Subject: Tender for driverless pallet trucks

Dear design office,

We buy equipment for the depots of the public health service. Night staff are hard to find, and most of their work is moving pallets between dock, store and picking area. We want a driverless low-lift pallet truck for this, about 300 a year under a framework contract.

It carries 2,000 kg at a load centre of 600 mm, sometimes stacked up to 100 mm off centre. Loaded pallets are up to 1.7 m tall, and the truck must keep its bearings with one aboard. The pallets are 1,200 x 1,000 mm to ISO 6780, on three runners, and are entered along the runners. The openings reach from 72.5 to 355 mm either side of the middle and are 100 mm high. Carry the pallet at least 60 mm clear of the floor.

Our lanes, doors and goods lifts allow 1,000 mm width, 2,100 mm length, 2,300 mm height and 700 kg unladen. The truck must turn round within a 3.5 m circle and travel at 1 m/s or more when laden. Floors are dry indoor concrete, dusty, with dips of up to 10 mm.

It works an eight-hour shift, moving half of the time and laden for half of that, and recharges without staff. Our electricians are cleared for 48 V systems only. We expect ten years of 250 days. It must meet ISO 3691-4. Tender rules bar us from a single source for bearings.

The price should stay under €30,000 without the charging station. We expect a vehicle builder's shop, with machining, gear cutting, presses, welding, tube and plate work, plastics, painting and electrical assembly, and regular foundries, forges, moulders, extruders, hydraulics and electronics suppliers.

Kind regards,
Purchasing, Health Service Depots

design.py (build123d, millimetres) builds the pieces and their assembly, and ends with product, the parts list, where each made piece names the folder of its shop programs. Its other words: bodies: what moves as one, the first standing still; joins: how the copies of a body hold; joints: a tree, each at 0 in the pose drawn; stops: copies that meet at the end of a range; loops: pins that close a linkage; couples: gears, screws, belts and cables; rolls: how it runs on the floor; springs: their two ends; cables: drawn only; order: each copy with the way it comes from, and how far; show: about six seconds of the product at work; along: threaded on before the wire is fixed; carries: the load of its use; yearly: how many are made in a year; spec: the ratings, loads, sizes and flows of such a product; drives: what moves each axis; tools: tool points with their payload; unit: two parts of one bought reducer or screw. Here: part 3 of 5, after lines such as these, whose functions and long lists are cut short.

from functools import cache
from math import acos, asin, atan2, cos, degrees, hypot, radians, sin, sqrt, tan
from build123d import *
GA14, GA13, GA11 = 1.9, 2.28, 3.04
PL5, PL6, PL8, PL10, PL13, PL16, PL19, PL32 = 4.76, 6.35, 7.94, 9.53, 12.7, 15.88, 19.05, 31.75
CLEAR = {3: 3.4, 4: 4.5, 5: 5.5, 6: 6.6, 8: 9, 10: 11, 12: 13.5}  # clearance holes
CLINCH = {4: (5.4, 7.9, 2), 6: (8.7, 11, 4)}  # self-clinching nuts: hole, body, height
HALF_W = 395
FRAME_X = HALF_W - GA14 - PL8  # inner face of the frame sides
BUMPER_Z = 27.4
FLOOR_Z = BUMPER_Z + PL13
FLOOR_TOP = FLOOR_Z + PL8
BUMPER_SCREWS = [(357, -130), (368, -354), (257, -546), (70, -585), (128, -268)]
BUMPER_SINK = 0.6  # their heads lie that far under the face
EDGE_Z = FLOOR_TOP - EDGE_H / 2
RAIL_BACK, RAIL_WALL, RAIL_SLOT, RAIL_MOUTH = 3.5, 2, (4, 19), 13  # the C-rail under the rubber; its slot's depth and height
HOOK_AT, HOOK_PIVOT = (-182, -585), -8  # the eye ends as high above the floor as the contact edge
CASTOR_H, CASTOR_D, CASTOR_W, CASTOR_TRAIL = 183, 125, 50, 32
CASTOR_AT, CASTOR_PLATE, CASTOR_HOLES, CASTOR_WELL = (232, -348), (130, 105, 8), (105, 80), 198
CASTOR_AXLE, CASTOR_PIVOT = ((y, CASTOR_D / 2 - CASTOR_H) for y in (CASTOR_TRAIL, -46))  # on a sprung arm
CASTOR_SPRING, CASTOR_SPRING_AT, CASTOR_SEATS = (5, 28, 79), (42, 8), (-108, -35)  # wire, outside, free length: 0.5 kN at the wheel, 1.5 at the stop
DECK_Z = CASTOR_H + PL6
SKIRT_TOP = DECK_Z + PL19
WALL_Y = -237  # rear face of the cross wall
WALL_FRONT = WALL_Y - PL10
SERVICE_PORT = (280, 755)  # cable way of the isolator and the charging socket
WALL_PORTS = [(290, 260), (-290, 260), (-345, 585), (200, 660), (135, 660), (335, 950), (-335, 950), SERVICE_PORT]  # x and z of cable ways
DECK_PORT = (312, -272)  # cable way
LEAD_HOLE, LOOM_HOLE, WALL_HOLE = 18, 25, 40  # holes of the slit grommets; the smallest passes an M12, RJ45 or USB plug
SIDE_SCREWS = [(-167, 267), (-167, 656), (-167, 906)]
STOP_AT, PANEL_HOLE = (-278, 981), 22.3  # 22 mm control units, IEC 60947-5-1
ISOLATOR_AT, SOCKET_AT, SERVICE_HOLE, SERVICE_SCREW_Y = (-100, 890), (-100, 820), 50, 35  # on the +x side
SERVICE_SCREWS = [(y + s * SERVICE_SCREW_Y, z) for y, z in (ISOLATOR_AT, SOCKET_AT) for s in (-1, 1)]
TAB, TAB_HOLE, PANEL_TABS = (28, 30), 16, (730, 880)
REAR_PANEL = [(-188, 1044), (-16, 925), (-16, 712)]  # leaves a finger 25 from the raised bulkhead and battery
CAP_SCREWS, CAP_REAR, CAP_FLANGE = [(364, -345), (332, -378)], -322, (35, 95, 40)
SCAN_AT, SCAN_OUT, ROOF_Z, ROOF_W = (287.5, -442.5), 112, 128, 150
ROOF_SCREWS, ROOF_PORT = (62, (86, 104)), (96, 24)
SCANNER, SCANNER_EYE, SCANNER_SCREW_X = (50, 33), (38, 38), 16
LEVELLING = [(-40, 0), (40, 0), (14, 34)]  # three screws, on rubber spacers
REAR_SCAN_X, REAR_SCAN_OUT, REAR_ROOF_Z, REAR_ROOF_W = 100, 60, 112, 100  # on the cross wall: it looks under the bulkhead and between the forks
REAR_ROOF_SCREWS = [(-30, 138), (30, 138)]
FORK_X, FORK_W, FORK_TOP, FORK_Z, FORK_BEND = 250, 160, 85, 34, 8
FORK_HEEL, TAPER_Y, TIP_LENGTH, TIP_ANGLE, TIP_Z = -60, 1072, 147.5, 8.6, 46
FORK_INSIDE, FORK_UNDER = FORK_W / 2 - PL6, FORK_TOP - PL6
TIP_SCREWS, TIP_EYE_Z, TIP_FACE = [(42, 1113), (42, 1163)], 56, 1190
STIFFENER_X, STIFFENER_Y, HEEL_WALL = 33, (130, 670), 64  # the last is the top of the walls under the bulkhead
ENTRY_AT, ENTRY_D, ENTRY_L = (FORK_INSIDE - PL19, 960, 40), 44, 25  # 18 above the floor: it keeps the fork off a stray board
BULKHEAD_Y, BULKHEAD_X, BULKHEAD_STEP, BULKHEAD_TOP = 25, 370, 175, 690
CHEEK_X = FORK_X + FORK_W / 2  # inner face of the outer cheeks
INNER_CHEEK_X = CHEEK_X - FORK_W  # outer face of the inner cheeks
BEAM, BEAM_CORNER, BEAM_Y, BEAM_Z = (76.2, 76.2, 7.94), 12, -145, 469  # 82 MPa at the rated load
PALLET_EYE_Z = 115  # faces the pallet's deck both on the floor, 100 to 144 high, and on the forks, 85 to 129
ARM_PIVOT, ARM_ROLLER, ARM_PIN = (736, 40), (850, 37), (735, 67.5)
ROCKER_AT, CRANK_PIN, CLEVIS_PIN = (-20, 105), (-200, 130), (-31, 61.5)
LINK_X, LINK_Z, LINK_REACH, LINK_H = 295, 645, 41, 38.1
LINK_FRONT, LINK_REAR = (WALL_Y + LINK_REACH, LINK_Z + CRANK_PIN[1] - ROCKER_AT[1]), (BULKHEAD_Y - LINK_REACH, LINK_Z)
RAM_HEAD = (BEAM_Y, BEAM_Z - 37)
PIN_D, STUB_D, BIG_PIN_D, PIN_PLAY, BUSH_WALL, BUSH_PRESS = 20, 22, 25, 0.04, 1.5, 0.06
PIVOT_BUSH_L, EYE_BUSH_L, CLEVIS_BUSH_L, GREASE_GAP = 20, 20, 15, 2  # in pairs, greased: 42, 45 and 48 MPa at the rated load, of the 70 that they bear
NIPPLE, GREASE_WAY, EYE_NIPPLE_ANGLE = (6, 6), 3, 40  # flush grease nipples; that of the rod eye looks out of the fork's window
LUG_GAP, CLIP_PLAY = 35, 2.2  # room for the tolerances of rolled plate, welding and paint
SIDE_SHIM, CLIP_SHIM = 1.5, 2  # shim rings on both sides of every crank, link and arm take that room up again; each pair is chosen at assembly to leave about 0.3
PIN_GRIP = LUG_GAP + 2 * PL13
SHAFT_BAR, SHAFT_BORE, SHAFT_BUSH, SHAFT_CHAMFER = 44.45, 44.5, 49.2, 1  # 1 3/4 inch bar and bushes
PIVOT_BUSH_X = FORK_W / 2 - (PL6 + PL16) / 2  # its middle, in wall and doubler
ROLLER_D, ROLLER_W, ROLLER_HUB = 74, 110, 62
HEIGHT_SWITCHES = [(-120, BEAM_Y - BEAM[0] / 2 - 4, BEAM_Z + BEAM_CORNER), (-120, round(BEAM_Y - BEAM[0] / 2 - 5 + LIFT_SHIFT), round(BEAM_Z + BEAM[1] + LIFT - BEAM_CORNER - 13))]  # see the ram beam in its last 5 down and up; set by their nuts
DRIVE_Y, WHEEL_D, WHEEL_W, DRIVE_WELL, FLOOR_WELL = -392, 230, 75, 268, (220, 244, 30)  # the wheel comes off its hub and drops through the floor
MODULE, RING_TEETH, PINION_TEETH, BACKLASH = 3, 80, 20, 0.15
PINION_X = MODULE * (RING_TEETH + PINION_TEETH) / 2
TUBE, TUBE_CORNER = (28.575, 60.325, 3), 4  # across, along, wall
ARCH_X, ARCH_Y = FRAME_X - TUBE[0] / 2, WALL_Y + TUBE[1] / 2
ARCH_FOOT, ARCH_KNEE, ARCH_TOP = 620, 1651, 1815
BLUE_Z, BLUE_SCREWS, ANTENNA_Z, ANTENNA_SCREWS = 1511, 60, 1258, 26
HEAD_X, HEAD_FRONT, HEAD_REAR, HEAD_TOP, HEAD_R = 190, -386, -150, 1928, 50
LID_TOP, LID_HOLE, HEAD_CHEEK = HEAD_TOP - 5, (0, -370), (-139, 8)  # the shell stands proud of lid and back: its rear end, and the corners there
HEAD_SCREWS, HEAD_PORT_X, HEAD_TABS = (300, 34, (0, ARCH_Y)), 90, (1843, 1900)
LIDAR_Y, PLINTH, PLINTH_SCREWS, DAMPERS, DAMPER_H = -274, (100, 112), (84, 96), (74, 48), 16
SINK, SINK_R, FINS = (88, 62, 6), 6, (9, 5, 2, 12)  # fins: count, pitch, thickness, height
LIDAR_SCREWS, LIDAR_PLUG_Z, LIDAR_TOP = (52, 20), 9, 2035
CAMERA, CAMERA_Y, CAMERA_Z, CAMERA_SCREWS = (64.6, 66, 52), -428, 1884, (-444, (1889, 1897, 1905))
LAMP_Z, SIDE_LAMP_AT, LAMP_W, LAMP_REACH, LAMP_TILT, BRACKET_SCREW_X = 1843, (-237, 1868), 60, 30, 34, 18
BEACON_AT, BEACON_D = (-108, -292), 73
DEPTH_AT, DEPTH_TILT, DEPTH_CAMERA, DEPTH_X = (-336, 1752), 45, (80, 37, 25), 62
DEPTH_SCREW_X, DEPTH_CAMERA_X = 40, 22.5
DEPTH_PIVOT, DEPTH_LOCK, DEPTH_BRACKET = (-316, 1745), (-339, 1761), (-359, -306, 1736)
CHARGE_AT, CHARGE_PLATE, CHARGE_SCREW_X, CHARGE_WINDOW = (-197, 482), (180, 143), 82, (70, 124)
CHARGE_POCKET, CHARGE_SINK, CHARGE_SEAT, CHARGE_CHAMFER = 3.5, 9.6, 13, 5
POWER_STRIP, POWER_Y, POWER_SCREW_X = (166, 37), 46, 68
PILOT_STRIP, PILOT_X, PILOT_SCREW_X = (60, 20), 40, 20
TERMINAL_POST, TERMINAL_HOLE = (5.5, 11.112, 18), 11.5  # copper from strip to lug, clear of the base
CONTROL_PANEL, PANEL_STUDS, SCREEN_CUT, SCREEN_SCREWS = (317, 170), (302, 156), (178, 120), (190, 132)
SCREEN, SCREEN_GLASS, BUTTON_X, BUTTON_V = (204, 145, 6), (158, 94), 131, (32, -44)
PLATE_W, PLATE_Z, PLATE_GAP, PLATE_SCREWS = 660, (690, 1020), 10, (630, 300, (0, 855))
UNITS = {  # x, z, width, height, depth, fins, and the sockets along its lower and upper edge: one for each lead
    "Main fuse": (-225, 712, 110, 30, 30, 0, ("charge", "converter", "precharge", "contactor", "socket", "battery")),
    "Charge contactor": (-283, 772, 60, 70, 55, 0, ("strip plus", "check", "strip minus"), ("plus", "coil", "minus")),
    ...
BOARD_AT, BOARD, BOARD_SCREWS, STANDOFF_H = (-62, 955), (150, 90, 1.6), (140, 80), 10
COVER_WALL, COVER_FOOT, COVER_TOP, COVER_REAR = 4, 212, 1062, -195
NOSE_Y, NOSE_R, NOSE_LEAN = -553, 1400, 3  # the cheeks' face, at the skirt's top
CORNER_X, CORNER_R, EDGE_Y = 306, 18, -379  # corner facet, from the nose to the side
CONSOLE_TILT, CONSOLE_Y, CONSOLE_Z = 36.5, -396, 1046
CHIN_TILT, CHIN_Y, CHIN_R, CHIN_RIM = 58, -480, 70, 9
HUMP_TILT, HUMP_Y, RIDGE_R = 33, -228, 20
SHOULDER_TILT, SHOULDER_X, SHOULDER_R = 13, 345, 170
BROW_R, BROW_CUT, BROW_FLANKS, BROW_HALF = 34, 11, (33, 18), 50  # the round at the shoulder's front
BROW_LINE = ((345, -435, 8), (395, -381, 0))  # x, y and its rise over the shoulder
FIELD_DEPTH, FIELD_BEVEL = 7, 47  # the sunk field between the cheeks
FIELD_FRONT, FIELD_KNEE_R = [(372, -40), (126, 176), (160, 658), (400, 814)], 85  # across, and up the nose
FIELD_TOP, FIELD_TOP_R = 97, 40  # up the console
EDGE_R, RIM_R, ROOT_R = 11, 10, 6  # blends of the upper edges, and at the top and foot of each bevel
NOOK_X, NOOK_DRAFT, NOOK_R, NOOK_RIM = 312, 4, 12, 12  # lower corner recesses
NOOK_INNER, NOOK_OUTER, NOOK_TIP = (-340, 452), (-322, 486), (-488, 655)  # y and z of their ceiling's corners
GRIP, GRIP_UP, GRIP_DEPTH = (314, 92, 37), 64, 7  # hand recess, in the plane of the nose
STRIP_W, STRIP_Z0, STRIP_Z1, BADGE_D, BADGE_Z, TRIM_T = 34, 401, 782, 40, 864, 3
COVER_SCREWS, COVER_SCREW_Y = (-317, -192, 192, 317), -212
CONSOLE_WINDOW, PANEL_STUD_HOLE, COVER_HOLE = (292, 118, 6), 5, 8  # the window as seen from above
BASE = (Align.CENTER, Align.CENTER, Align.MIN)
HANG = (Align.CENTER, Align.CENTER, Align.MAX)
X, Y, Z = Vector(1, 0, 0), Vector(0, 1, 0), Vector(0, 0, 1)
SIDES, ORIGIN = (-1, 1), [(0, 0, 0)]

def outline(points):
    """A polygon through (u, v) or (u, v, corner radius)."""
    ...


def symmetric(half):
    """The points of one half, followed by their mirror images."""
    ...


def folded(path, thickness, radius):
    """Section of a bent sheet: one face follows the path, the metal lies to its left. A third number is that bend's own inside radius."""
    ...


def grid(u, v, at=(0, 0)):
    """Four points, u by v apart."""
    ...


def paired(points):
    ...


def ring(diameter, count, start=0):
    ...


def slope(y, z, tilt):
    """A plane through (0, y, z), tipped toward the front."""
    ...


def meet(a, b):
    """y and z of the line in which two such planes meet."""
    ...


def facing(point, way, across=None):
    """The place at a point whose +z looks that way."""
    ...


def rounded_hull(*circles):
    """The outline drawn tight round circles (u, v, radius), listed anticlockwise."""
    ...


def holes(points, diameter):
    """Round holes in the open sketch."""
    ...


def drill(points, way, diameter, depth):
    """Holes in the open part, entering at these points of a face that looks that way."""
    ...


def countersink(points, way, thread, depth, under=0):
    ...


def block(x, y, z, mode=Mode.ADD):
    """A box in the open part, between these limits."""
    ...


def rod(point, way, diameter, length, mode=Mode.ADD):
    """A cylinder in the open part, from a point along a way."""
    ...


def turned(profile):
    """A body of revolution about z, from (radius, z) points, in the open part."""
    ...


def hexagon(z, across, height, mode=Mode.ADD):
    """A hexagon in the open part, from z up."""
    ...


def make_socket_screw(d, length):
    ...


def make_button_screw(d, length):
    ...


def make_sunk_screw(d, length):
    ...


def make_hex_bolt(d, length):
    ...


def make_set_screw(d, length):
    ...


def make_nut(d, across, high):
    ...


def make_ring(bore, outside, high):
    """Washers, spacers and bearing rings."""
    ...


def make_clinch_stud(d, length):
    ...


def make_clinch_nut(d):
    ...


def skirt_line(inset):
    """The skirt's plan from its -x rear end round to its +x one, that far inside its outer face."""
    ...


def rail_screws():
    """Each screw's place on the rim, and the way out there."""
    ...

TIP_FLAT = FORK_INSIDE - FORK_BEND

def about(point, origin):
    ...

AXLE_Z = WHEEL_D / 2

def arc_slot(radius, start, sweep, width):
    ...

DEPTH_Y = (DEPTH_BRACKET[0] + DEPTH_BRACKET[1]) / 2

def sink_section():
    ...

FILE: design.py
def make_heat_sink():
    with BuildPart() as sink:
        with BuildSketch(Plane.XZ):
            add(outline(sink_section()))
        extrude(amount=SINK[1] / 2, both=True)
        fillet([e for e in sink.edges().filter_by(Axis.Z) if abs(e.center().X) > SINK[0] / 2 - 1], SINK_R)
        drill([(*p, SINK[2]) for p in grid(*DAMPERS)], Z, CLEAR[4], SINK[2])
        drill([(*p, SINK[2]) for p in grid(*LIDAR_SCREWS)], Z, CLEAR[3], SINK[2])
    return sink.part


SINK_Z = LID_TOP + PL10 + DAMPER_H


def make_lidar():
    high = LIDAR_TOP - SINK_Z - SINK[2]
    with BuildPart() as lidar:
        with BuildSketch() as foot:
            Rectangle(62, 62)
            chamfer(foot.vertices(), 13)
        extrude(amount=32)
        turned([(0, 32), (36, 32), (36, 38), (33.5, 39), (33.5, high, 33.4), (0, high)])
        rod((0, 30, LIDAR_PLUG_Z), Y, 12, 24)  # M12 plug
        rod((0, 54, LIDAR_PLUG_Z), Y, 6, 14)
        drill([(*p, 0) for p in grid(*LIDAR_SCREWS)], -Z, 3, 7)
    return lidar.part


def u_section(half, length, gauge=GA13):
    """A channel, that wide inside, open toward -v, whose back lies on v = 0."""
    out = half + gauge
    return folded([(out, -length), (out, 0), (-out, 0), (-out, -length)], gauge, 2.5)


def make_camera_bracket():
    half, (y, heights) = CAMERA[0] / 2 + GA14, CAMERA_SCREWS
    reach = y - HEAD_FRONT
    with BuildPart() as bracket:
        with BuildSketch():
            add(u_section(half, 16 - reach))
        extrude(amount=21, both=True)
        with BuildSketch(Plane.YZ):
            add(outline([(1, -21), (1, 21), (-16, 21), (reach - 16, 13, 10), (reach - 16, -15, 10), (-16, -21)]))
            holes([(reach, z - heights[1]) for z in heights], CLEAR[3])
        extrude(amount=50, both=True, mode=Mode.INTERSECT)
        drill(paired([(BRACKET_SCREW_X, 0, 0)]), Y, CLEAR[4], GA13)
        drill([(0, 0, 0)], Y, LEAD_HOLE, GA13)
    return bracket.part


YOKE_TOP = 1959


def make_camera_yoke():
    with BuildPart() as yoke:
        with BuildSketch(Plane.XZ):
            add(u_section(CAMERA[0] / 2, YOKE_TOP - CAMERA_Z, GA14))
        extrude(amount=17, both=True)
        drill([(50, 0, z - YOKE_TOP) for z in CAMERA_SCREWS[1]], X, CLEAR[3], 100)
        with BuildSketch():
            Circle(7)
            add([arc_slot(19, start, 44, 3.4) for start in (-22, 158)])
        extrude(amount=-GA14, mode=Mode.SUBTRACT)
    return yoke.part


def make_camera():
    """Its back lies on y = 0, its underside on z = 0."""
    width, depth, high = CAMERA
    with BuildPart() as camera:
        block((-width / 2, width / 2), (-depth, 0), (0, high))
        block((3 - width / 2, width / 2 - 3), (-depth, 2 - depth), (6, high - 3), Mode.SUBTRACT)
        rod((-width / 2 + 1, -depth, 0), X, 7, width - 2)  # lip under the window
        rod((0, 2 - depth, high / 2), -Y, 20, 2)
        rod((0, -depth, high / 2), Y, 9, 1.5, Mode.SUBTRACT)
        for s in SIDES:
            drill([(s * width / 2, CAMERA_SCREWS[0] - CAMERA_Y, z - CAMERA_Z) for z in CAMERA_SCREWS[1]], X * s, 3, 8)
    return camera.part


def make_camera_lamp():
    with BuildPart() as lamp:
        turned([(0, 0), (4, 0), (4, 4, 3.5), (0, 4)])
    return lamp.part


def make_lamp_bracket():
    with BuildPart() as bracket:
        with BuildSketch():
            add(u_section(LAMP_W / 2, LAMP_REACH + 12))
        extrude(amount=14, both=True)
        with BuildSketch(Plane.YZ):
            add(outline([(1, -14), (1, 14), (-LAMP_REACH - 12, 14, 11), (-LAMP_REACH - 12, -14, 11)]))
            holes([(-LAMP_REACH, 0)], CLEAR[4])
        extrude(amount=50, both=True, mode=Mode.INTERSECT)
        drill(paired([(BRACKET_SCREW_X, 0, 0)]), Y, CLEAR[4], GA13)
        drill([(0, 0, 0)], Y, LEAD_HOLE, GA13)
    return bracket.part


def make_line_lamp():
    """About its pivot; it shines along -y."""
    with BuildPart() as lamp:
        for y, width, high, radius in ((15, 36, 22, 5), (5, LAMP_W, 34, 8), (-8, LAMP_W, 40, 9), (-35, LAMP_W, 47, 9)):
            with BuildSketch(Plane.XZ.offset(-y)):
                RectangleRounded(width, high, radius)
        loft(ruled=True)
        for s in SIDES:
            drill([(s * LAMP_W / 2, 0, 0)], X * s, 4, 9)
    return lamp.part


def make_line_lens():
    with BuildPart() as lens:
        with BuildSketch(Plane.XZ.offset(35)):
            RectangleRounded(LAMP_W - 4, 43, 7)
        extrude(amount=1.2)
    return lens.part


def make_beacon_base():
    with BuildPart() as base:
        Cylinder(BEACON_D / 2, 12, align=HANG)
        rod((0, 0, 0), Z, 22, 12)
    return base.part


def make_beacon_lens():
    with BuildPart() as lens:
        turned([(0, -12), (BEACON_D / 2, -12), (BEACON_D / 2, -38), (BEACON_D / 2 - 5, -42), (0, -42)])
    return lens.part

def make_depth_bracket():
    front, rear, foot = DEPTH_BRACKET
    reach = hypot(*about(DEPTH_LOCK, DEPTH_PIVOT))
    with BuildPart() as bracket:
        with BuildSketch(Plane.XZ.offset(-rear).shift_origin((0, rear, ARCH_TOP))):
            add(u_section(DEPTH_X, ARCH_TOP - foot))
        extrude(amount=rear - front)
        with BuildSketch(Plane.YZ):
            add(outline([(front, ARCH_TOP + 1), (front, foot, 8), (rear, foot, 8), (rear, ARCH_TOP + 1)]))
            holes([DEPTH_PIVOT], CLEAR[4])
            with Locations(DEPTH_PIVOT):  # sets the tilt
                add(arc_slot(reach, 92, 62, CLEAR[4]), mode=Mode.SUBTRACT)
        extrude(amount=80, both=True, mode=Mode.INTERSECT)
        drill(paired([(DEPTH_SCREW_X, DEPTH_Y, ARCH_TOP)]), Z, CLEAR[4], GA13)
        drill([(0, DEPTH_Y, ARCH_TOP)], Z, LEAD_HOLE, GA13)
    return bracket.part


DEPTH = Pos(0, *DEPTH_AT) * Rot(DEPTH_TILT, 0, 0)  # the depth camera looks along -y of this


def make_depth_cradle():
    back = DEPTH_CAMERA[1] / 2 + GA13
    pivots = [(DEPTH.inverse() * Pos(0, *p)).position for p in (DEPTH_PIVOT, DEPTH_LOCK)]
    with BuildPart() as cradle:
        with BuildSketch(Plane((0, back, -26))):
            add(u_section(DEPTH_X - GA13, back + 24))
        extrude(amount=42)
        with BuildSketch(Plane.YZ):
            add(outline([(back + 1, -26), (back + 1, 16), (-4, 16), (-24, 2, 12), (-24, -26, 12)]))
            holes([(p.Y, p.Z) for p in pivots], CLINCH[4][0])
        extrude(amount=80, both=True, mode=Mode.INTERSECT)
        drill(paired([(DEPTH_CAMERA_X, back, 0)]), Y, CLEAR[3], GA13)
        drill([(0, back, 0)], Y, LEAD_HOLE, GA13)
    return cradle.part


def make_depth_camera():
    width, depth, high = DEPTH_CAMERA
    with BuildPart() as camera:
        with BuildSketch(Plane.XZ):
            RectangleRounded(width, high, 4)
        extrude(amount=depth / 2, both=True)
        with BuildSketch(Plane.XZ):  # seam of the case
            Rectangle(width + 2, high + 2)
            RectangleRounded(width - 1, high - 1, 3.5, mode=Mode.SUBTRACT)
        extrude(amount=0.6, mode=Mode.SUBTRACT)
        drill([(x, -depth / 2, 0) for x in (-26, 0, 26)], -Y, 12, 1)
        drill(paired([(DEPTH_CAMERA_X, depth / 2, 0)]), Y, 3, 8)
    return camera.part


def make_blue_lamp_base():
    with BuildPart() as base:
        with BuildSketch():
            Ellipse(25, BLUE_SCREWS / 2 + 7)
            holes(ring(BLUE_SCREWS, 2, 90), CLEAR[3])
        extrude(amount=3)
        Cylinder(24, 14, align=BASE)
    return base.part


def make_blue_lamp_lens():
    with BuildPart() as lens:
        turned([(0, 14), (24, 14), (24, 40, 23.9), (0, 40)])
    return lens.part


def make_antenna():
    """Its flange lies on z = 0; its blade points to +y."""
    with BuildPart() as antenna:
        turned([(0, -8), (5.8, -8), (5.8, 0), (17, 0), (17, 3), (6, 3), (6, 16), (5, 16), (5, 44), (0, 44)])
        drill(paired([(ANTENNA_SCREWS / 2, 0, 3)]), Z, CLEAR[3], 3)
        rod((0, -7, 44), Y, 12, 20)
        with BuildSketch(Plane.XY.offset(44)):
            with Locations((0, 70)):
                RectangleRounded(18, 122, 7)
        extrude(amount=4, both=True)
    return antenna.part


# ---------------------------------------------------------------- charging plate, controls and electrics

POWER_SCREW_AT = [(s * POWER_SCREW_X, t * POWER_Y) for t in SIDES for s in SIDES]
CONTACT_SCREW_AT = POWER_SCREW_AT + paired([(PILOT_X + PILOT_SCREW_X, 0)])
POWER_TERMINALS, PILOT_TERMINALS = [(0, t * POWER_Y) for t in SIDES], paired([(PILOT_X - PILOT_SCREW_X, 0)])
TERMINAL_AT = POWER_TERMINALS + PILOT_TERMINALS


def strip_bed(size):
    return outline(symmetric([(size[0] / 2 + 0.3, s * (size[1] / 2 + 0.3), 4.3) for s in SIDES]))


def make_charging_base():
    with BuildPart() as base:
        with BuildSketch():
            Rectangle(*CHARGE_PLATE)
            holes(CONTACT_SCREW_AT, 5)
            holes(POWER_TERMINALS, TERMINAL_HOLE)
            holes(PILOT_TERMINALS, CLEAR[5])
        extrude(amount=PL19)
        chamfer(base.edges().filter_by(Axis.X).group_by(Axis.Z)[-1], CHARGE_CHAMFER)
        with BuildSketch(Plane.XY.offset(PL19)):
            with Locations((0, -POWER_Y), (0, POWER_Y)):
                add(strip_bed(POWER_STRIP))
            with Locations(*paired([(PILOT_X, 0)])):
                add(strip_bed(PILOT_STRIP))
        extrude(amount=-CHARGE_POCKET, mode=Mode.SUBTRACT)
        with Locations(*paired([(CHARGE_SCREW_X, 0, PL19)])):
            CounterBoreHole(CLEAR[6] / 2, CHARGE_SEAT / 2, CHARGE_SINK, PL19)
    return base.part


def contact_strip(size, screws):
    with BuildPart() as strip:
        with BuildSketch():
            RectangleRounded(*size, 4)
        extrude(amount=PL5)
        countersink([(x, 0, PL5) for x in screws], Z, 5, PL5)
    return strip.part


def make_power_strip():
    return contact_strip(POWER_STRIP, (-POWER_SCREW_X, 0, POWER_SCREW_X))


def make_pilot_strip():
    return contact_strip(PILOT_STRIP, (-PILOT_SCREW_X, PILOT_SCREW_X))


def make_terminal_post():
    """Its screw clamps it between strip and lug, with no laminate in the stack."""
    return make_ring(*TERMINAL_POST)


def service_body():
    """Flange and body of the isolator or the charging socket, in the open part."""
    with Locations((0, 0, -45)):
        Cylinder(SERVICE_HOLE / 2, 45, align=BASE)
    extrude(rounded_hull((-SERVICE_SCREW_Y, 0, 9), (0, -1, 29), (SERVICE_SCREW_Y, 0, 9), (0, 1, 29)), 3, Z)
    drill(paired([(SERVICE_SCREW_Y, 0, 3)]), Z, CLEAR[6], 3)


def make_isolator():
    with BuildPart() as isolator:
        service_body()
        turned([(0, 3), (23, 3), (22, 14, 2), (0, 14)])
        block((-5, 5), (-20, 20), (14, 32))
    return isolator.part


def make_charging_socket():
    """With its cap shut."""
    with BuildPart() as inlet:
        service_body()
        turned([(0, 3), (23, 3), (23, 12), (26, 12), (26, 18, 3), (0, 18)])
    return inlet.part


def make_control_panel():
    with BuildPart() as panel:
        with BuildSketch():
            RectangleRounded(*CONTROL_PANEL, 12)
            RectangleRounded(*SCREEN_CUT, 2, mode=Mode.SUBTRACT)
            holes(grid(*SCREEN_SCREWS), CLEAR[3])
            holes(grid(*PANEL_STUDS), 4)
            holes(paired([(BUTTON_X, v) for v in BUTTON_V]), PANEL_HOLE)
        extrude(amount=GA14)
    return panel.part


def make_touch_screen():
    with BuildPart() as screen:
        with BuildSketch():
            RectangleRounded(*SCREEN[:2], 4)
        extrude(amount=SCREEN[2])
        chamfer(screen.edges().group_by(Axis.Z)[-1], 1.5)
        Box(SCREEN_CUT[0] - 3, SCREEN_CUT[1] - 3, 34, align=HANG)
        with Locations((0, 0, SCREEN[2])):
            Box(*SCREEN_GLASS, 1.5, align=HANG, mode=Mode.SUBTRACT)
        drill([(*p, 0) for p in grid(*SCREEN_SCREWS)], -Z, 3, 5)
    return screen.part


def make_screen_glass():
    with BuildPart() as glass:
        with Locations((0, 0, SCREEN[2] - 1.5)):
            Box(*SCREEN_GLASS, 1, align=BASE)
    return glass.part


def control_body():
    """Collar, M22 barrel and contact block of a panel control, in the open part."""
    turned([(0, -16), (11, -16), (11, 0), (14.75, 0), (14.75, 11, 1.2), (0, 11)])
    block((-7, 7), (-7.5, 7.5), (-44, -16))


def make_push_button():
    with BuildPart() as button:
        control_body()
        turned([(0, 11), (11.5, 11), (11.5, 16, 2), (0, 16)])
    return button.part


def make_selector_switch():
    with BuildPart() as switch:
        control_body()
        rod((0, 0, 11), Z, 24, 4)
        block((-3.5, 3.5), (-13, 13), (15, 27))
    return switch.part


def make_key_switch():
    with BuildPart() as switch:
        control_body()
        rod((0, 0, 11), Z, 20, 8)
        with BuildSketch(Plane.YZ):
            add(outline(symmetric([(4, 19), (4, 24), (11, 28, 3), (11, 44, 7)])))
        extrude(amount=1.2, both=True)
    return switch.part


def make_stop_body():
    with BuildPart() as body:
        control_body()
        Cylinder(28, 1.2, align=BASE)  # yellow ground, ISO 13850
    return body.part


def make_stop_head():
    """Its skirt covers the collar; its rim is fluted, to twist it free."""
    with BuildPart() as head:
        turned([(0, 11), (15, 11), (15, 7), (17, 7), (17, 20), (20, 22, 1), (20, 37, 5), (0, 39)])
        with Locations(*[(*p, 21) for p in ring(41, 20)]):
            Cylinder(1.5, 9, align=BASE, mode=Mode.SUBTRACT)
    return head.part


def unit_screws(name):
    x, z, width, *_ = UNITS[name]
    return [(x + s * (width / 2 + 6), z) for s in SIDES]


def make_electrical_plate():
    with BuildPart() as plate:
        with BuildSketch():
            with Locations((0, sum(PLATE_Z) / 2)):
                RectangleRounded(PLATE_W, PLATE_Z[1] - PLATE_Z[0], 6)
            holes(grid(*PLATE_SCREWS), CLEAR[6])
            holes([p for name in UNITS for p in unit_screws(name)], CLINCH[4][0])
            holes(grid(*BOARD_SCREWS, BOARD_AT), 3)
            holes([SERVICE_PORT], WALL_HOLE + 10)
            with Locations(*[(x + (10 if x > 0 else -10), z) for x, z in WALL_PORTS if z > SERVICE_PORT[1]]):  # cable ways
                SlotOverall(70, 40, mode=Mode.SUBTRACT)
        extrude(amount=GA11)
    return plate.part


def sockets(name):
    """Each socket of a unit: its place on the unit's face, and its width."""
    _, _, width, high, _, _, *rows = UNITS[name]
    return {lead: (width * ((k + 0.5) / len(row) - 0.5), side * (high / 2 - 11), min(0.7 * width / len(row), 30)) for side, row in zip(SIDES, rows) for k, lead in enumerate(row)}


def make_unit(name):
    """A cased electrical unit on two ears, with a keyed plug in each of its sockets."""
    _, _, width, high, depth, fins, *_ = UNITS[name]
    with BuildPart() as unit:
        with BuildSketch():
            RectangleRounded(width + 24, min(high, 40), 4)
            holes(paired([(width / 2 + 6, 0)]), CLEAR[4])
        extrude(amount=3)
        with BuildSketch():
            RectangleRounded(width, high, 3)
        extrude(amount=depth - 6)
        with BuildSketch(Plane.XY.offset(depth - 6)):
            for u, v, wide in sockets(name).values():
                with Locations((u, v)):
                    Rectangle(wide, 14)
                    Rectangle(3, 9, align=(Align.CENTER, Align.MIN))
            if fins:
                with GridLocations((width - 10) / fins, 1, fins, 1):
                    Rectangle(2, high - 46)
        extrude(amount=6)
    return unit.part


def make_io_board():
    with BuildPart() as board:
        with BuildSketch():
            Rectangle(*BOARD[:2])
            holes(grid(*BOARD_SCREWS), 3.2)
        extrude(amount=BOARD[2])
    return board.part


def make_standoff():
    with BuildPart() as standoff:
        hexagon(0, 5.5, STANDOFF_H)
        rod((0, 0, 0), -Z, 3, 6)
        drill([(0, 0, STANDOFF_H)], Z, 3, 7)
    return standoff.part


# ---------------------------------------------------------------- cover

CONSOLE = slope(CONSOLE_Y, CONSOLE_Z, CONSOLE_TILT)
NOSE = slope(NOSE_Y, SKIRT_TOP, 90 - NOSE_LEAN)
CHIN = slope(CHIN_Y, CONSOLE_Z + (CHIN_Y - CONSOLE_Y) * tan(radians(CONSOLE_TILT)), CHIN_TILT)
SHOULDER = slope(HUMP_Y, COVER_TOP, SHOULDER_TILT)
NOOK_WALL = Plane((NOOK_X, NOOK_INNER[0], 0), x_dir=(sin(radians(NOOK_DRAFT)), cos(radians(NOOK_DRAFT)), 0), z_dir=(cos(radians(NOOK_DRAFT)), -sin(radians(NOOK_DRAFT)), 0))
NOOK_BACK = Plane((NOOK_X, NOOK_INNER[0], 0), z_dir=(NOOK_OUTER[0] - NOOK_INNER[0], NOOK_X - HALF_W, 0))
NOOK_CEILING = Plane((NOOK_X, *NOOK_INNER), z_dir=(Vector(HALF_W, *NOOK_OUTER) - Vector(NOOK_X, *NOOK_INNER)).cross(Vector(NOOK_X - 10, *NOOK_TIP) - Vector(NOOK_X, *NOOK_INNER)))
BROW_FROM, BROW_TO = (Vector(x, y, COVER_TOP + (y - HUMP_Y) * tan(radians(SHOULDER_TILT)) + up) for x, y, up in BROW_LINE)
BROW = Plane(BROW_TO, x_dir=(BROW_TO - BROW_FROM).cross(SHOULDER.z_dir + (BROW_TO - BROW_FROM).cross(Z).normalized()) * -1, z_dir=BROW_TO - BROW_FROM)


def cover_plan(z, inset):
    """Level section of the cover: the nose's arc and the two corner facets."""
    centre = NOSE_Y + (z - SKIRT_TOP) * tan(radians(NOSE_LEAN)) + NOSE_R
    corner = Vector(CORNER_X, centre - sqrt(NOSE_R**2 - CORNER_X**2))
    way = (Vector(HALF_W, EDGE_Y) - corner).normalized()
    start = corner + Vector(-way.Y, way.X) * inset
    front, rear = start - way * 150, start + way * 300
    with BuildSketch() as plan:
        add(outline(symmetric([(front.X, front.Y), (rear.X, rear.Y), (rear.X, 100)])))
        with Locations((0, centre)):
            Circle(NOSE_R - inset, mode=Mode.INTERSECT)
        fillet(plan.vertices().sort_by(Axis.Y)[:2], max(CORNER_R - inset, 3))
    return plan.face().moved(Pos(0, 0, z))


def cover_block(inset, sunk):
    """Nose and facets under the roof line: top strip, hump, console and chin."""
    strip, hump = Plane.XY.offset(COVER_TOP - inset), slope(HUMP_Y, COVER_TOP, -HUMP_TILT).offset(sunk * 2 - inset)
    desk, chin = CONSOLE.offset(FIELD_DEPTH - inset - sunk), CHIN.offset(FIELD_DEPTH - inset - sunk)
    with BuildPart() as block:
        loft([cover_plan(-200, inset + sunk), cover_plan(1150, inset + sunk)], ruled=True)
        with BuildSketch(Plane.YZ):
            add(outline([(90, -190), (90, COVER_TOP - inset), (*meet(strip, hump), 8 + inset), (*meet(hump, desk), RIDGE_R - inset - sunk), (*meet(desk, chin), CHIN_R - inset - sunk), meet(chin, Plane.XZ.offset(620)), (-620, -190)]))
        extrude(amount=600, both=True, mode=Mode.INTERSECT)
    return block.part


def cover_nook(inset):
    """What the lower corner recess on the +x side takes away."""
    with BuildPart() as nook:
        with Locations((500, -500, 300)):
            Box(700, 700, 1400)
        for plane in (NOOK_WALL, NOOK_BACK, NOOK_CEILING):
            split(bisect_by=plane.offset(-inset), keep=Keep.TOP)
        root = nook.vertices().sort_by_distance((NOOK_X, *NOOK_INNER))[0]
        fillet([e for e in nook.edges() if e.distance_to(root) < 0.01], NOOK_R + inset)
    return nook.part


def cover_brow(inset):
    """What rounds the edge between the +x shoulder and its corner facet."""
    flank, run_out = map(radians, BROW_FLANKS)
    crown = -BROW_CUT + BROW_R * (1 / cos(flank) - 1) - inset / cos(flank)
    half = BROW_HALF - inset * sin((flank + run_out) / 2) / cos((flank - run_out) / 2)
    knee = crown - half * tan(flank)
    with BuildPart() as brow:
        with BuildSketch(BROW):
            add(outline(symmetric([(0, crown, BROW_R - inset), (half, knee), (140, knee - (140 - half) * tan(run_out)), (140, 60)])))
        extrude(amount=300, both=True)
    return brow.part


def creases(part, hollow=False):
    """The edges at which a surface has a kink: its ridges, or its valleys."""
    sides = {}
    for face in part.faces():
        for edge in face.edges().filter_by(lambda edge: edge.length > 0.001):
            sides.setdefault(edge, []).append(face.normal_at(edge @ 0.5))
    return [edge for edge, pair in sides.items() if pair[0].cross(pair[-1]).dot(edge % 0.5) * (-1 if hollow else 1) > 0.2]


def bevel(face, start, end, inset):
    """The plane of a bevel that falls to the left of a line on a face."""
    way, angle = (Vector(end) - Vector(start)).normalized(), radians(FIELD_BEVEL)
    return Plane(face.from_local_coords(start), z_dir=face.z_dir * sin(angle) + (face.y_dir * way.X - face.x_dir * way.Y) * cos(angle)).offset(-inset)


def between(part, planes):
    """The edges in which two of the planes meet."""
    return [edge for edge in part.edges() if sum(abs(plane.to_local_coords(edge.center()).Z) < 0.01 for plane in planes) == 2]


def cover_field(inset):
    """The room between the two cheeks, which the sunk field of nose and console takes."""
    flanks, top = [bevel(NOSE.offset(2), *line, inset) for line in zip(FIELD_FRONT, FIELD_FRONT[1:])], bevel(CONSOLE, (1, FIELD_TOP), (0, FIELD_TOP), inset)
    with BuildPart() as cheek:
        block((0, 700), (-800, -200), (0, 1400))
        for plane in flanks:
            split(bisect_by=plane, keep=Keep.BOTTOM)
        fillet(between(cheek, flanks), FIELD_KNEE_R - inset)
        split(bisect_by=Plane.XY.offset(920), keep=Keep.BOTTOM)
    with BuildPart() as field:
        block((-600, 600), (-600, -200), (700, 1400))
        for plane in (top, flanks[-1]):
            split(bisect_by=plane)
        fillet(between(field, (top, flanks[-1])), FIELD_TOP_R + inset)
        block((0, 600), (-600, -450), (150, 920))
        add(cheek.part, mode=Mode.SUBTRACT)
        split(bisect_by=Plane.YZ)
        mirror(about=Plane.YZ)
    return field.part


def cover_grip(inset):
    """What the hand recess takes away."""
    with BuildPart() as grip:
        with BuildSketch(NOSE.offset(-inset / sin(radians(FIELD_BEVEL)))):
            with Locations((0, GRIP_UP)):
                RectangleRounded(*GRIP)
        extrude(amount=-26, taper=FIELD_BEVEL)
        add(cover_block(inset, FIELD_DEPTH + GRIP_DEPTH), mode=Mode.SUBTRACT)
    return grip.part


@cache
def cover_body(inset):
    """The cover's form as a solid, that far under its outer face; it runs on past the trim lines."""
    with BuildPart() as floor:
        add(cover_block(inset, FIELD_DEPTH))
        fillet([e for e in creases(floor) if e.center().Z > 900 and e.center().Y < CHIN_Y and abs(e.center().X) < 200], CHIN_RIM - inset)
    with BuildPart() as body:
        add(cover_block(inset, 0))
        with BuildSketch(Plane(SHOULDER.origin, x_dir=X, z_dir=-SHOULDER.y_dir)):  # shoulders, swept up into the hump
            with Locations(*paired([(SHOULDER_X - SHOULDER_R + 400, 2 * SHOULDER_R)])):
                RectangleRounded(800 + 2 * inset, 4 * SHOULDER_R + 2 * inset, SHOULDER_R + inset)
        extrude(amount=400, both=True, mode=Mode.SUBTRACT)
        for brow in (cover_brow(inset), cover_brow(inset).mirror(Plane.YZ)):
            add(brow, mode=Mode.SUBTRACT)
        fillet([e for e in creases(body) if e.center().Z > 950 and e.center().Y < -220 and abs(e.center().X) < 400], EDGE_R - inset)
        for nook in (cover_nook(inset), cover_nook(inset).mirror(Plane.YZ)):
            add(nook, mode=Mode.SUBTRACT)
            fillet([e for e in body.edges(Select.NEW) if e.center().Z > 0], NOOK_RIM - inset)
        split(bisect_by=Plane.XY.offset(COVER_FOOT - 3))
        add(cover_field(inset).cut(floor.part), mode=Mode.SUBTRACT)
        add(cover_grip(inset), mode=Mode.SUBTRACT)
        for hollow, radius in ((True, ROOT_R + inset), (False, RIM_R - inset)):
            fillet([e for e in creases(body, hollow) if e.center().Z > COVER_FOOT and e.center().Y < -300 and abs(e.center().X) < CORNER_X], radius)
    return body.part


LEG_NOTCH = (ARCH_X - TUBE[0] / 2 - 3, WALL_Y - 3, 6)  # x, y, corner radius
COVER_PULL = 50  # it leaves its tool forward and upward, that far from upright
SCREW_DIMPLE = (22, 1.2)
FIELD = NOSE.offset(-FIELD_DEPTH)


def make_cover():
    with BuildPart() as cover:
        add(cover_body(0))
        add(cover_body(COVER_WALL), mode=Mode.SUBTRACT)
        block((-HALF_W, HALF_W), (-600, COVER_REAR), (COVER_FOOT, 1200), Mode.INTERSECT)
        with BuildSketch(Plane.XY.offset(COVER_TOP + 10)):  # round the arch legs
            with Locations(*paired([(LEG_NOTCH[0] + 40, LEG_NOTCH[1] + 40)])):
                RectangleRounded(80, 80, LEG_NOTCH[2])
        extrude(amount=-40, mode=Mode.SUBTRACT)
        drill([(x, COVER_SCREW_Y, COVER_TOP + 5) for x in COVER_SCREWS], Z, SCREW_DIMPLE[0], 5 + SCREW_DIMPLE[1])
        drill([(x, COVER_SCREW_Y, COVER_TOP) for x in COVER_SCREWS], Z, COVER_HOLE, COVER_WALL + 1)
        with BuildSketch(Plane(CONSOLE.origin)):
            RectangleRounded(*CONSOLE_WINDOW)
        extrude(amount=55, both=True, mode=Mode.SUBTRACT)
        drill([CONSOLE.from_local_coords(p) for p in grid(*PANEL_STUDS)], CONSOLE.z_dir, PANEL_STUD_HOLE, COVER_WALL + 1)
    return cover.part


def up_nose(z):
    return (z - SKIRT_TOP) / cos(radians(NOSE_LEAN))


def make_light_strip():
    """Tinted trim; it has no lamp behind it."""
    with BuildPart() as strip:
        with BuildSketch():
            SlotOverall(up_nose(STRIP_Z1) - up_nose(STRIP_Z0), STRIP_W, rotation=90)
        extrude(amount=TRIM_T)
    return strip.part


def make_round_insert():
    with BuildPart() as insert:
        Cylinder(BADGE_D / 2, TRIM_T, align=BASE)
    return insert.part


def make_left_cap():
    """Closes the +x corner of the deck; its flange is bonded inside the cover and holds that down."""
    start, length, high = CAP_FLANGE
    inner = NOOK_WALL.offset(-COVER_WALL - 0.1)
    section = Plane(inner.origin - inner.x_dir * start, x_dir=inner.z_dir, z_dir=-inner.x_dir)
    with BuildPart() as cap:
        with BuildSketch():
            add(outline(skirt_line(PL6 + 0.5)))
            with Locations((0, CAP_REAR)):
                Rectangle(900, 400, align=(Align.CENTER, Align.MAX), mode=Mode.INTERSECT)
            holes(CAP_SCREWS, CLEAR[5])
        extrude(amount=GA14)
        split(bisect_by=inner.offset(2))
        with BuildSketch(section):
            add(folded([(-GA14, high), (-GA14, 0), (2, 0)], GA14, 2))
        extrude(amount=length)
    return cap.part


def make_right_cap():
    with BuildPart() as cap:
        add(mirror(make_left_cap(), Plane.YZ, mode=Mode.PRIVATE))
    return cap.part

# ---------------------------------------------------------------- where every copy stands; -x is the truck's right side, +x its left

# Screws and nuts without a locking insert are set with medium thread locker.
FASTENERS = {
    "Bumper screw": "ISO10642 M8x20",
    "Rail screw": "ISO10642 M5x16",
    "Castor screw": "ISO4762 M10x30",
    "Roof screw": "ISO4762 M4x10",
    "Rear roof screw": "ISO4762 M6x12",
    "Scanner screw": "ISO10642 M4x10",
    "Levelling screw": "ISO10642 M4x35",
    "Lock nut": "ISO10511 M4",
    "Side screw": "ISO7380 M6x10",
    "Rear screw": "ISO7380 M6x10",
    "Charging screw": "ISO4762 M6x20",
    "Charging washer": "ISO7089 M6",
    "Contact screw": "ISO10642 M5x16",
    "Terminal screw": "ISO10642 M5x35",
    "Terminal nut": "ISO4032 M5",
    "Tip screw": "ISO10642 M5x12",
    "Battery screw": "ISO10642 M8x20",
    "Keeper screw": "ISO4762 M8x16",
    "Lock screw": "ISO4026 M6x8",
    "Guard screw": "ISO7380 M6x10",
    "Service screw": "ISO7380 M6x12",
    "Pack screw": "ISO4762 M8x16",
    "Carrier screw": "ISO4762 M12x40",
    "Slew screw": "ISO4762 M8x30",
    "Ring screw": "ISO10642 M8x45",
    "Neck screw": "ISO4762 M10x45",
    "Wheel screw": "ISO4762 M10x25",
    "Motor screw": "ISO4762 M8x25",
    "Steering screw": "ISO4762 M6x20",
    "Pinion screw": "ISO4762 M8x16",
    "Encoder screw": "ISO4762 M5x16",
    "Encoder end screw": "ISO4762 M4x10",
    "Arch bolt": "ISO4017 M10x50",
    "Arch washer": "ISO7089 M10",
    "Arch nut": "ISO4032 M10",
    "Flange screw": "ISO7380 M3x6",
    "Head screw": "ISO7380 M6x35",
    "Head nut": "CLINCH M6",
    "Sheet nut": "CLINCH M4",
    "Back screw": "ISO7380 M6x12",
    "Speaker stud": "STUD M4x10",
    "Speaker nut": "ISO4032 M4",
    "Plinth screw": "ISO10642 M4x16",
    "Damper screw": "ISO4762 M4x12",
    "Lidar screw": "ISO4762 M3x12",
    "Bracket screw": "ISO7380 M4x8",
    "Camera screw": "ISO4762 M3x10",
    "Lamp screw": "ISO7380 M4x8",
    "Cradle screw": "ISO7380 M4x8",
    "Depth screw": "ISO4762 M3x8",
    "Plate screw": "ISO4762 M6x20",
    "Unit screw": "ISO4762 M4x10",
    "Board screw": "ISO4762 M3x6",
    "Cover screw": "ISO7380 M6x12",
    "Cover washer": "ISO7089 M6",
    "Cap screw": "ISO7380 M5x12",
    "Panel stud": "STUD M4x16",  # long enough for a console that stays as thick as its sheet
    "Panel washer": "ISO7089 M4",
    "Panel nut": "ISO10511 M4",
    "Screen screw": "ISO4762 M3x6",
}
NUTS = {"ISO4032 M4": (7, 3.2), "ISO4032 M5": (8, 4.7), "ISO4032 M10": (16, 8.4), "ISO10511 M4": (7, 5)}  # across flats, height
WASHERS = {"ISO7089 M4": (4.3, 9, 0.8), "ISO7089 M6": (6.4, 12, 1.6), "ISO7089 M10": (10.5, 20, 2)}
DRY, GREASED = "PTFE lining", "acetal lining with grease pockets"
BUSHES = {  # bore, outside, length, lining
    "Pivot bush": (STUB_D, STUB_D + 2 * BUSH_WALL, PIVOT_BUSH_L, GREASED),
    "Eye bush": (PIN_D, PIN_D + 2 * BUSH_WALL, EYE_BUSH_L, GREASED),
    "Clevis bush": (BIG_PIN_D, BIG_PIN_D + 2 * BUSH_WALL, CLEVIS_BUSH_L, GREASED),
    "Link bush": (PIN_D, PIN_D + 2 * BUSH_WALL, 30, DRY),
    "Crank bush": (BIG_PIN_D, BIG_PIN_D + 2 * BUSH_WALL, 30, DRY),
    "Shaft bush": (SHAFT_BORE, SHAFT_BUSH, 30, DRY),
}
TERMINAL_WASHER, PINION_WASHER, ENCODER_WASHER, SCAN_SPACER, PLATE_SPACER = (5.3, 11, 1.2), (8.4, 30, 1.5), (4.3, 20, 1.25), (4.3, 10, 5), (6.4, 12, PLATE_GAP)
SHIMS = {
    "Side shim": (PIN_D, 28, SIDE_SHIM),
    "Arm shim": (STUB_D, 32, SIDE_SHIM),
    "Crank shim": (BIG_PIN_D, 35, SIDE_SHIM),
    "Shaft shim": (45, 55, SIDE_SHIM),
    "Link shim": (PIN_D, 28, CLIP_SHIM),
    "Main shim": (BIG_PIN_D, 35, CLIP_SHIM),
}
LUG_RING = (5.3, 10, 1.2)
GROMMETS = {  # hole, and the thickness that it grips
    "Lid grommet": (LEAD_HOLE, GA13),
    "Bracket grommet": (LEAD_HOLE, 2 * GA13),
    "Frame grommet": (LEAD_HOLE, PL5),
    "Leg grommet": (LOOM_HOLE, TUBE[2]),
    "Head grommet": (LOOM_HOLE, TUBE[2] + GA13),
    "Deck grommet": (LOOM_HOLE, PL19),
    "Wall grommet": (WALL_HOLE, PL10),
}
SENSORS = {"Tip sensor": (12, 40), "Height switch": (18, 82)}  # thread, its length
THIN_NUTS = {"Tip sensor nut": (12, 17, 4), "Sensor nut": (18, 24, 4), "Button nut": (22, 27, 3)}


def make_fastener(name):
    standard, size = FASTENERS[name].split(" M")
    size = [int(n) for n in size.split("x")]
    if FASTENERS[name] in NUTS:
        return make_nut(*size, *NUTS[FASTENERS[name]])
    if FASTENERS[name] in WASHERS:
        return make_ring(*WASHERS[FASTENERS[name]])
    kinds = {"ISO4762": make_socket_screw, "ISO7380": make_button_screw, "ISO10642": make_sunk_screw, "ISO4017": make_hex_bolt, "ISO4026": make_set_screw, "STUD": make_clinch_stud, "CLINCH": make_clinch_nut}
    return kinds[standard](*size)


def on(places, *inner):
    """Each of the inner places, on each of the outer ones."""
    return [place * at for place in places for at in inner]


def at_level(points, z, way=Z):
    return [facing((*p, z), way) for p in points]


def outward(x, points):
    """At these y and z on both sides of the truck, looking out."""
    return [facing((s * x, *p), X * s, Y * -s) for s in SIDES for p in points]


def lean(start, end):
    """Turns +y from one pin toward another."""
    return Pos(0, *start) * Rot(degrees(atan2(end[1] - start[1], end[0] - start[0])), 0, 0)


def centred(at, length):
    """Along x, for a ring of that length."""
    return Pos(0, *at) * Rot(0, 90, 0) * Pos(0, 0, -length / 2)


def abreast(x, at=(0, 0)):
    """Two places on a pin, that far to each side, which face each other."""
    return [facing((s * x, *at), X * -s) for s in SIDES]


HOME, FLIP, ABOUT = Location(), Rot(180, 0, 0), Rot(0, 0, 180)
LUGS = [Pos(s * (LUG_GAP + PL13) / 2, 0, 0) for s in SIDES]
FORKS, LINKS = ([Pos(s * x, 0, 0) for s in SIDES] for x in (FORK_X, LINK_X))
CHEEKS = [[Pos(s * x, 0, 0) for s in SIDES] for x in (CHEEK_X + PL13 / 2, INNER_CHEEK_X - PL13 / 2)]
RODS, ARMS, RAM = on(FORKS, lean(CLEVIS_PIN, ARM_PIN)), on(FORKS, Pos(0, *ARM_PIVOT)), lean(CRANK_PIN, RAM_HEAD) * Rot(-90, 0, 0)
ROLLER_ENDS = on(FORKS, *[facing((0, *ARM_ROLLER), X * s) * Pos(0, 0, ROLLER_W / 2) for s in SIDES])
ENTRY = on(FORKS, facing(ENTRY_AT, -X))
CASTORS = [Pos(*p, CASTOR_H) for p in paired([CASTOR_AT])]
CORNERS = [Pos(s * SCAN_AT[0], SCAN_AT[1], 0) * Rot(0, 0, s * 45) for s in SIDES]
REAR_ROOF = Pos(REAR_SCAN_X, WALL_Y, 0) * ABOUT
SCANNERS = on(CORNERS, Pos(0, -SCAN_OUT, ROOF_Z - PL5 - SCAN_SPACER[2])) + [REAR_ROOF * Pos(0, -REAR_SCAN_OUT, REAR_ROOF_Z - PL5 - SCAN_SPACER[2])]
STUBS, EYES = on(ARMS, *[facing((0, 0, 0), X * s) for s in SIDES]), on(FORKS, Pos(0, *ARM_PIN) * Rot(EYE_NIPPLE_ANGLE, 0, 0))
CHARGE = facing((-HALF_W, *CHARGE_AT), -X, -Y)
UNIT = Pos(0, DRIVE_Y, 0)
WHEEL = UNIT * Pos(0, 0, AXLE_Z) * Rot(0, 90, 0)
STEER, ENCODER, IN_MESH = UNIT * Pos(PINION_X, 0, 0), UNIT * Pos(-PINION_X, 0, 0), Rot(0, 0, 180 / PINION_TEETH)
ARCH = [Pos(0, ARCH_Y, 0) * turn for turn in (ABOUT, HOME)]
BLUE = outward(FRAME_X, [(ARCH_Y, BLUE_Z)])
ANTENNAS = on(outward(FRAME_X - TUBE[0], [(ARCH_Y, ANTENNA_Z)]), FLIP)
LAMPS = [Pos(0, HEAD_FRONT, LAMP_Z)] + [Pos(s * HEAD_X, *SIDE_LAMP_AT) * Rot(0, 0, s * 90) for s in SIDES]
CAMERA_BRACKET = Pos(0, HEAD_FRONT, CAMERA_SCREWS[1][1])
LIDAR = Pos(0, LIDAR_Y, 0)
PLATE = Pos(0, WALL_FRONT - PLATE_GAP, 0) * Rot(90, 0, 0)
DESK = CONSOLE.location
BUTTONS = [[DESK * Pos(s * BUTTON_X, v, GA14) for s in SIDES] for v in BUTTON_V]
STOPS = outward(HALF_W, [STOP_AT])
ISOLATOR, SOCKET = (outward(HALF_W, [at])[1] for at in (ISOLATOR_AT, SOCKET_AT))

POST_END, PILOT_NUT = PL19 - CHARGE_POCKET - TERMINAL_POST[2], -NUTS["ISO4032 M5"][1]  # where the lugs lie behind the charging base
SHEET_NUTS = {  # pressed into these pieces, behind their screws
    "Head shell": on(LAMPS + [CAMERA_BRACKET], *[facing((s * BRACKET_SCREW_X, GA13, 0), Y) for s in SIDES]),
    "Head floor": at_level(paired([(DEPTH_SCREW_X, DEPTH_Y)]), ARCH_TOP + GA13),
    "Head lid": on([LIDAR], *at_level(grid(*PLINTH_SCREWS), LID_TOP - GA13, -Z)),
    "Depth cradle": on(outward(DEPTH_X - GA13, [DEPTH_PIVOT, DEPTH_LOCK]), FLIP),
    "Electrical plate": on([PLATE], *at_level([p for name in UNITS for p in unit_screws(name)], 0, -Z)),
}
PIN_PLACES = {  # heads toward the middle
    "Link pin": [facing((s * (x - PIN_GRIP / 2), *at), X * -s) for x, at in ((LINK_X, LINK_FRONT), (LINK_X, LINK_REAR)) for s in SIDES],
    "Main pin": [facing((s * (FORK_X - PIN_GRIP / 2), *at), X * -s) for at in (CLEVIS_PIN, CRANK_PIN) for s in SIDES] + [facing((-PIN_GRIP / 2, *at), -X) for at in (CRANK_PIN, RAM_HEAD)],
}

AT = {
    # drive frame
    "Floor plate": [Pos(0, 0, FLOOR_Z)],
    "Lower wall": [Pos(0, 0, (FLOOR_TOP + DECK_Z) / 2) * turn for turn in (Rot(0, 180, 0), HOME)],
    "Deck": [Pos(0, 0, DECK_Z)],
    "Cross wall": [Pos(0, WALL_Y, 0)],
    "Skirt": [HOME],
    "Wall grommet": [facing((x, WALL_FRONT, z), -Y) for x, z in WALL_PORTS],
    "Deck grommet": at_level(paired([DECK_PORT]), SKIRT_TOP),
    "Frame side": [Pos(s * (FRAME_X + PL8 / 2), 0, 0) for s in SIDES],
    "Top rail": [Pos(0, 0, COVER_TOP - COVER_WALL)],
    "Frame lug": on([Pos(x, WALL_Y, CRANK_PIN[1]) for x in (-FORK_X, 0, FORK_X)], *LUGS),
    "Link lug": on(on([Pos(0, WALL_Y, LINK_FRONT[1]), Pos(0, BULKHEAD_Y, LINK_Z) * ABOUT], *LINKS), *LUGS),
    "Panel tab": [Pos(s * x, y - PL6 / 2, z) * (ABOUT if s > 0 else HOME) for x, y, heights in ((FRAME_X, REAR_PANEL[2][0] - GA14, PANEL_TABS), (HEAD_X - GA13, HEAD_REAR, HEAD_TABS)) for s in SIDES for z in heights],
    "Bumper plate": [Pos(0, 0, BUMPER_Z)],
    "Bumper screw": at_level(paired(BUMPER_SCREWS), BUMPER_Z + BUMPER_SINK, -Z),
    "Edge rail": [Pos(0, 0, EDGE_Z)],
    "Rail screw": [facing(at + way * RAIL_BACK + Z * EDGE_Z, way) for at, way in rail_screws()],
    "Contact edge": [Pos(0, 0, EDGE_Z)],
    "Earthing eye": [Pos(*HOOK_AT, BUMPER_Z)],
    "Earthing hook": [Pos(*HOOK_AT, BUMPER_Z)],
    "Castor shim": CASTORS,
    "Castor plate": CASTORS,
    "Castor fork": CASTORS,
    "Castor arm": CASTORS,
    "Castor spring": on(CASTORS, *at_level(paired([CASTOR_SPRING_AT]), CASTOR_SEATS[0])),
    "Castor wheel": on(CASTORS, centred(CASTOR_AXLE, 0)),
    "Castor screw": on(CASTORS, *at_level(grid(*CASTOR_HOLES), -CASTOR_PLATE[2], -Z)),
    "Scanner roof": CORNERS,
    "Roof screw": on(CORNERS, *[facing((s * ROOF_SCREWS[0], -PL5, z), -Y) for s in SIDES for z in ROOF_SCREWS[1]]),
    "Rear roof": [REAR_ROOF],
    "Rear roof screw": [REAR_ROOF * facing((x, -PL5, z), -Y) for x, z in REAR_ROOF_SCREWS],
    "Scanner plate": SCANNERS,
    "Scanner spacer": on(SCANNERS, *at_level(LEVELLING, 0)),
    "Levelling screw": on(SCANNERS, *at_level(LEVELLING, SCAN_SPACER[2] + PL5)),
    "Lock nut": on(SCANNERS, *at_level(LEVELLING, -PL5, -Z)),
    "Scanner": on(SCANNERS, Pos(0, 0, -PL5)),
    "Scanner optic": on(SCANNERS, Pos(0, 0, -PL5 - SCANNER[1])),
    "Scanner screw": on(SCANNERS, *at_level(paired([(SCANNER_SCREW_X, 0)]), 0)),
    "Charging side cover": [Pos(GA14 / 2 - HALF_W, 0, 0)],
    "Side cover": [Pos(HALF_W - GA14 / 2, 0, 0)],
    "Side screw": outward(HALF_W, SIDE_SCREWS),
    "Stop button": STOPS,
    "Stop head": STOPS,
    "Isolator": [ISOLATOR],
    "Charging socket": [SOCKET],
    "Service screw": [facing((HALF_W + 3, *at), X) for at in SERVICE_SCREWS],
    "Rear panel": [HOME],
    "Rear screw": [facing((s * (FRAME_X - TAB_HOLE), REAR_PANEL[2][0], z), Y) for s in SIDES for z in PANEL_TABS],
    "Charging base": [CHARGE],
    "Power strip": on([CHARGE], *at_level([(0, -POWER_Y), (0, POWER_Y)], PL19 - CHARGE_POCKET)),
    "Pilot strip": on([CHARGE], *at_level(paired([(PILOT_X, 0)]), PL19 - CHARGE_POCKET)),
    "Contact screw": on([CHARGE], *at_level(CONTACT_SCREW_AT, PL19 - CHARGE_POCKET + PL5)),
    "Terminal screw": on([CHARGE], *at_level(TERMINAL_AT, PL19 - CHARGE_POCKET + PL5)),
    "Terminal post": on([CHARGE], *at_level(POWER_TERMINALS, POST_END)),
    "Terminal washer": on([CHARGE], *at_level(POWER_TERMINALS, POST_END - LUG_RING[2], -Z)),
    "Terminal nut": on([CHARGE], *at_level(PILOT_TERMINALS, 0, -Z), *at_level(PILOT_TERMINALS, PILOT_NUT - LUG_RING[2], -Z), *at_level(POWER_TERMINALS, POST_END - LUG_RING[2] - TERMINAL_WASHER[2], -Z)),
    "Cable lug": on([CHARGE], *at_level(POWER_TERMINALS, POST_END, -Z), *at_level(PILOT_TERMINALS, PILOT_NUT, -Z)),
    "Charging washer": on([CHARGE], *at_level(paired([(CHARGE_SCREW_X, 0)]), PL19 - CHARGE_SINK)),
    "Charging screw": on([CHARGE], *at_level(paired([(CHARGE_SCREW_X, 0)]), PL19 - CHARGE_SINK + WASHERS["ISO7089 M6"][2])),
    # fork frame
    "Fork": FORKS,
    "Fork tip": FORKS,
    "Tip skid": [Pos(s * (FORK_X + TIP_FLAT), TAPER_Y, 0) * Rot(0, 0, s * TIP_ANGLE) * Pos(s * (FORK_BEND - PL6 / 2), 0, 0) for s in SIDES],
    "Fork stiffener": on(on(FORKS, Pos(0, sum(STIFFENER_Y) / 2, 0)), ABOUT, HOME),
    "Heel doubler": on(FORKS, *[Pos(s * (FORK_INSIDE - PL10 / 2), 0, 0) for s in SIDES]),
    "Pivot doubler": on(ARMS, *[Pos(s * (FORK_INSIDE - PL16 / 2), 0, 0) for s in SIDES]),
    "Entry lug": on(FORKS, Pos(*ENTRY_AT)),
    "Bulkhead": [Pos(0, BULKHEAD_Y, 0)],
    "Outer cheek": CHEEKS[0],
    "Inner cheek": CHEEKS[1],
    "Battery tray": [HOME],
    "Ram beam": [Pos(0, BEAM_Y, BEAM_Z + BEAM[1] / 2)],
    "Ram lug": on([Pos(0, *RAM_HEAD)], *LUGS),
    "Pivot bush": on(ARMS, *abreast(PIVOT_BUSH_X + PIVOT_BUSH_L / 2)),
    "Entry roller": on(ENTRY, Pos(0, 0, 0.15)),
    "Shoulder screw": ENTRY,
    "Tip bracket": FORKS,
    "Tip screw": on(FORKS, *at_level(paired(TIP_SCREWS), FORK_TOP)),
    "Tip sensor": on(FORKS, facing((0, TIP_FACE + 10, TIP_EYE_Z), Y)),
    "Tip sensor nut": [fork * facing((0, y, TIP_EYE_Z), way, X) for y, way in ((TIP_FACE - PL6, -Y), (TIP_FACE, Y)) for fork in FORKS],
    "Pallet sensor": [facing((0, BULKHEAD_Y + PL8, PALLET_EYE_Z), Y)],
    "Height switch": [facing(p, Y) for p in HEIGHT_SWITCHES],
    "Sensor nut": [facing((0, BULKHEAD_Y, PALLET_EYE_Z), -Y, X)] + [facing((x, y, z), way) for y, way in ((WALL_Y, Y), (WALL_FRONT, -Y)) for x, _, z in HEIGHT_SWITCHES],
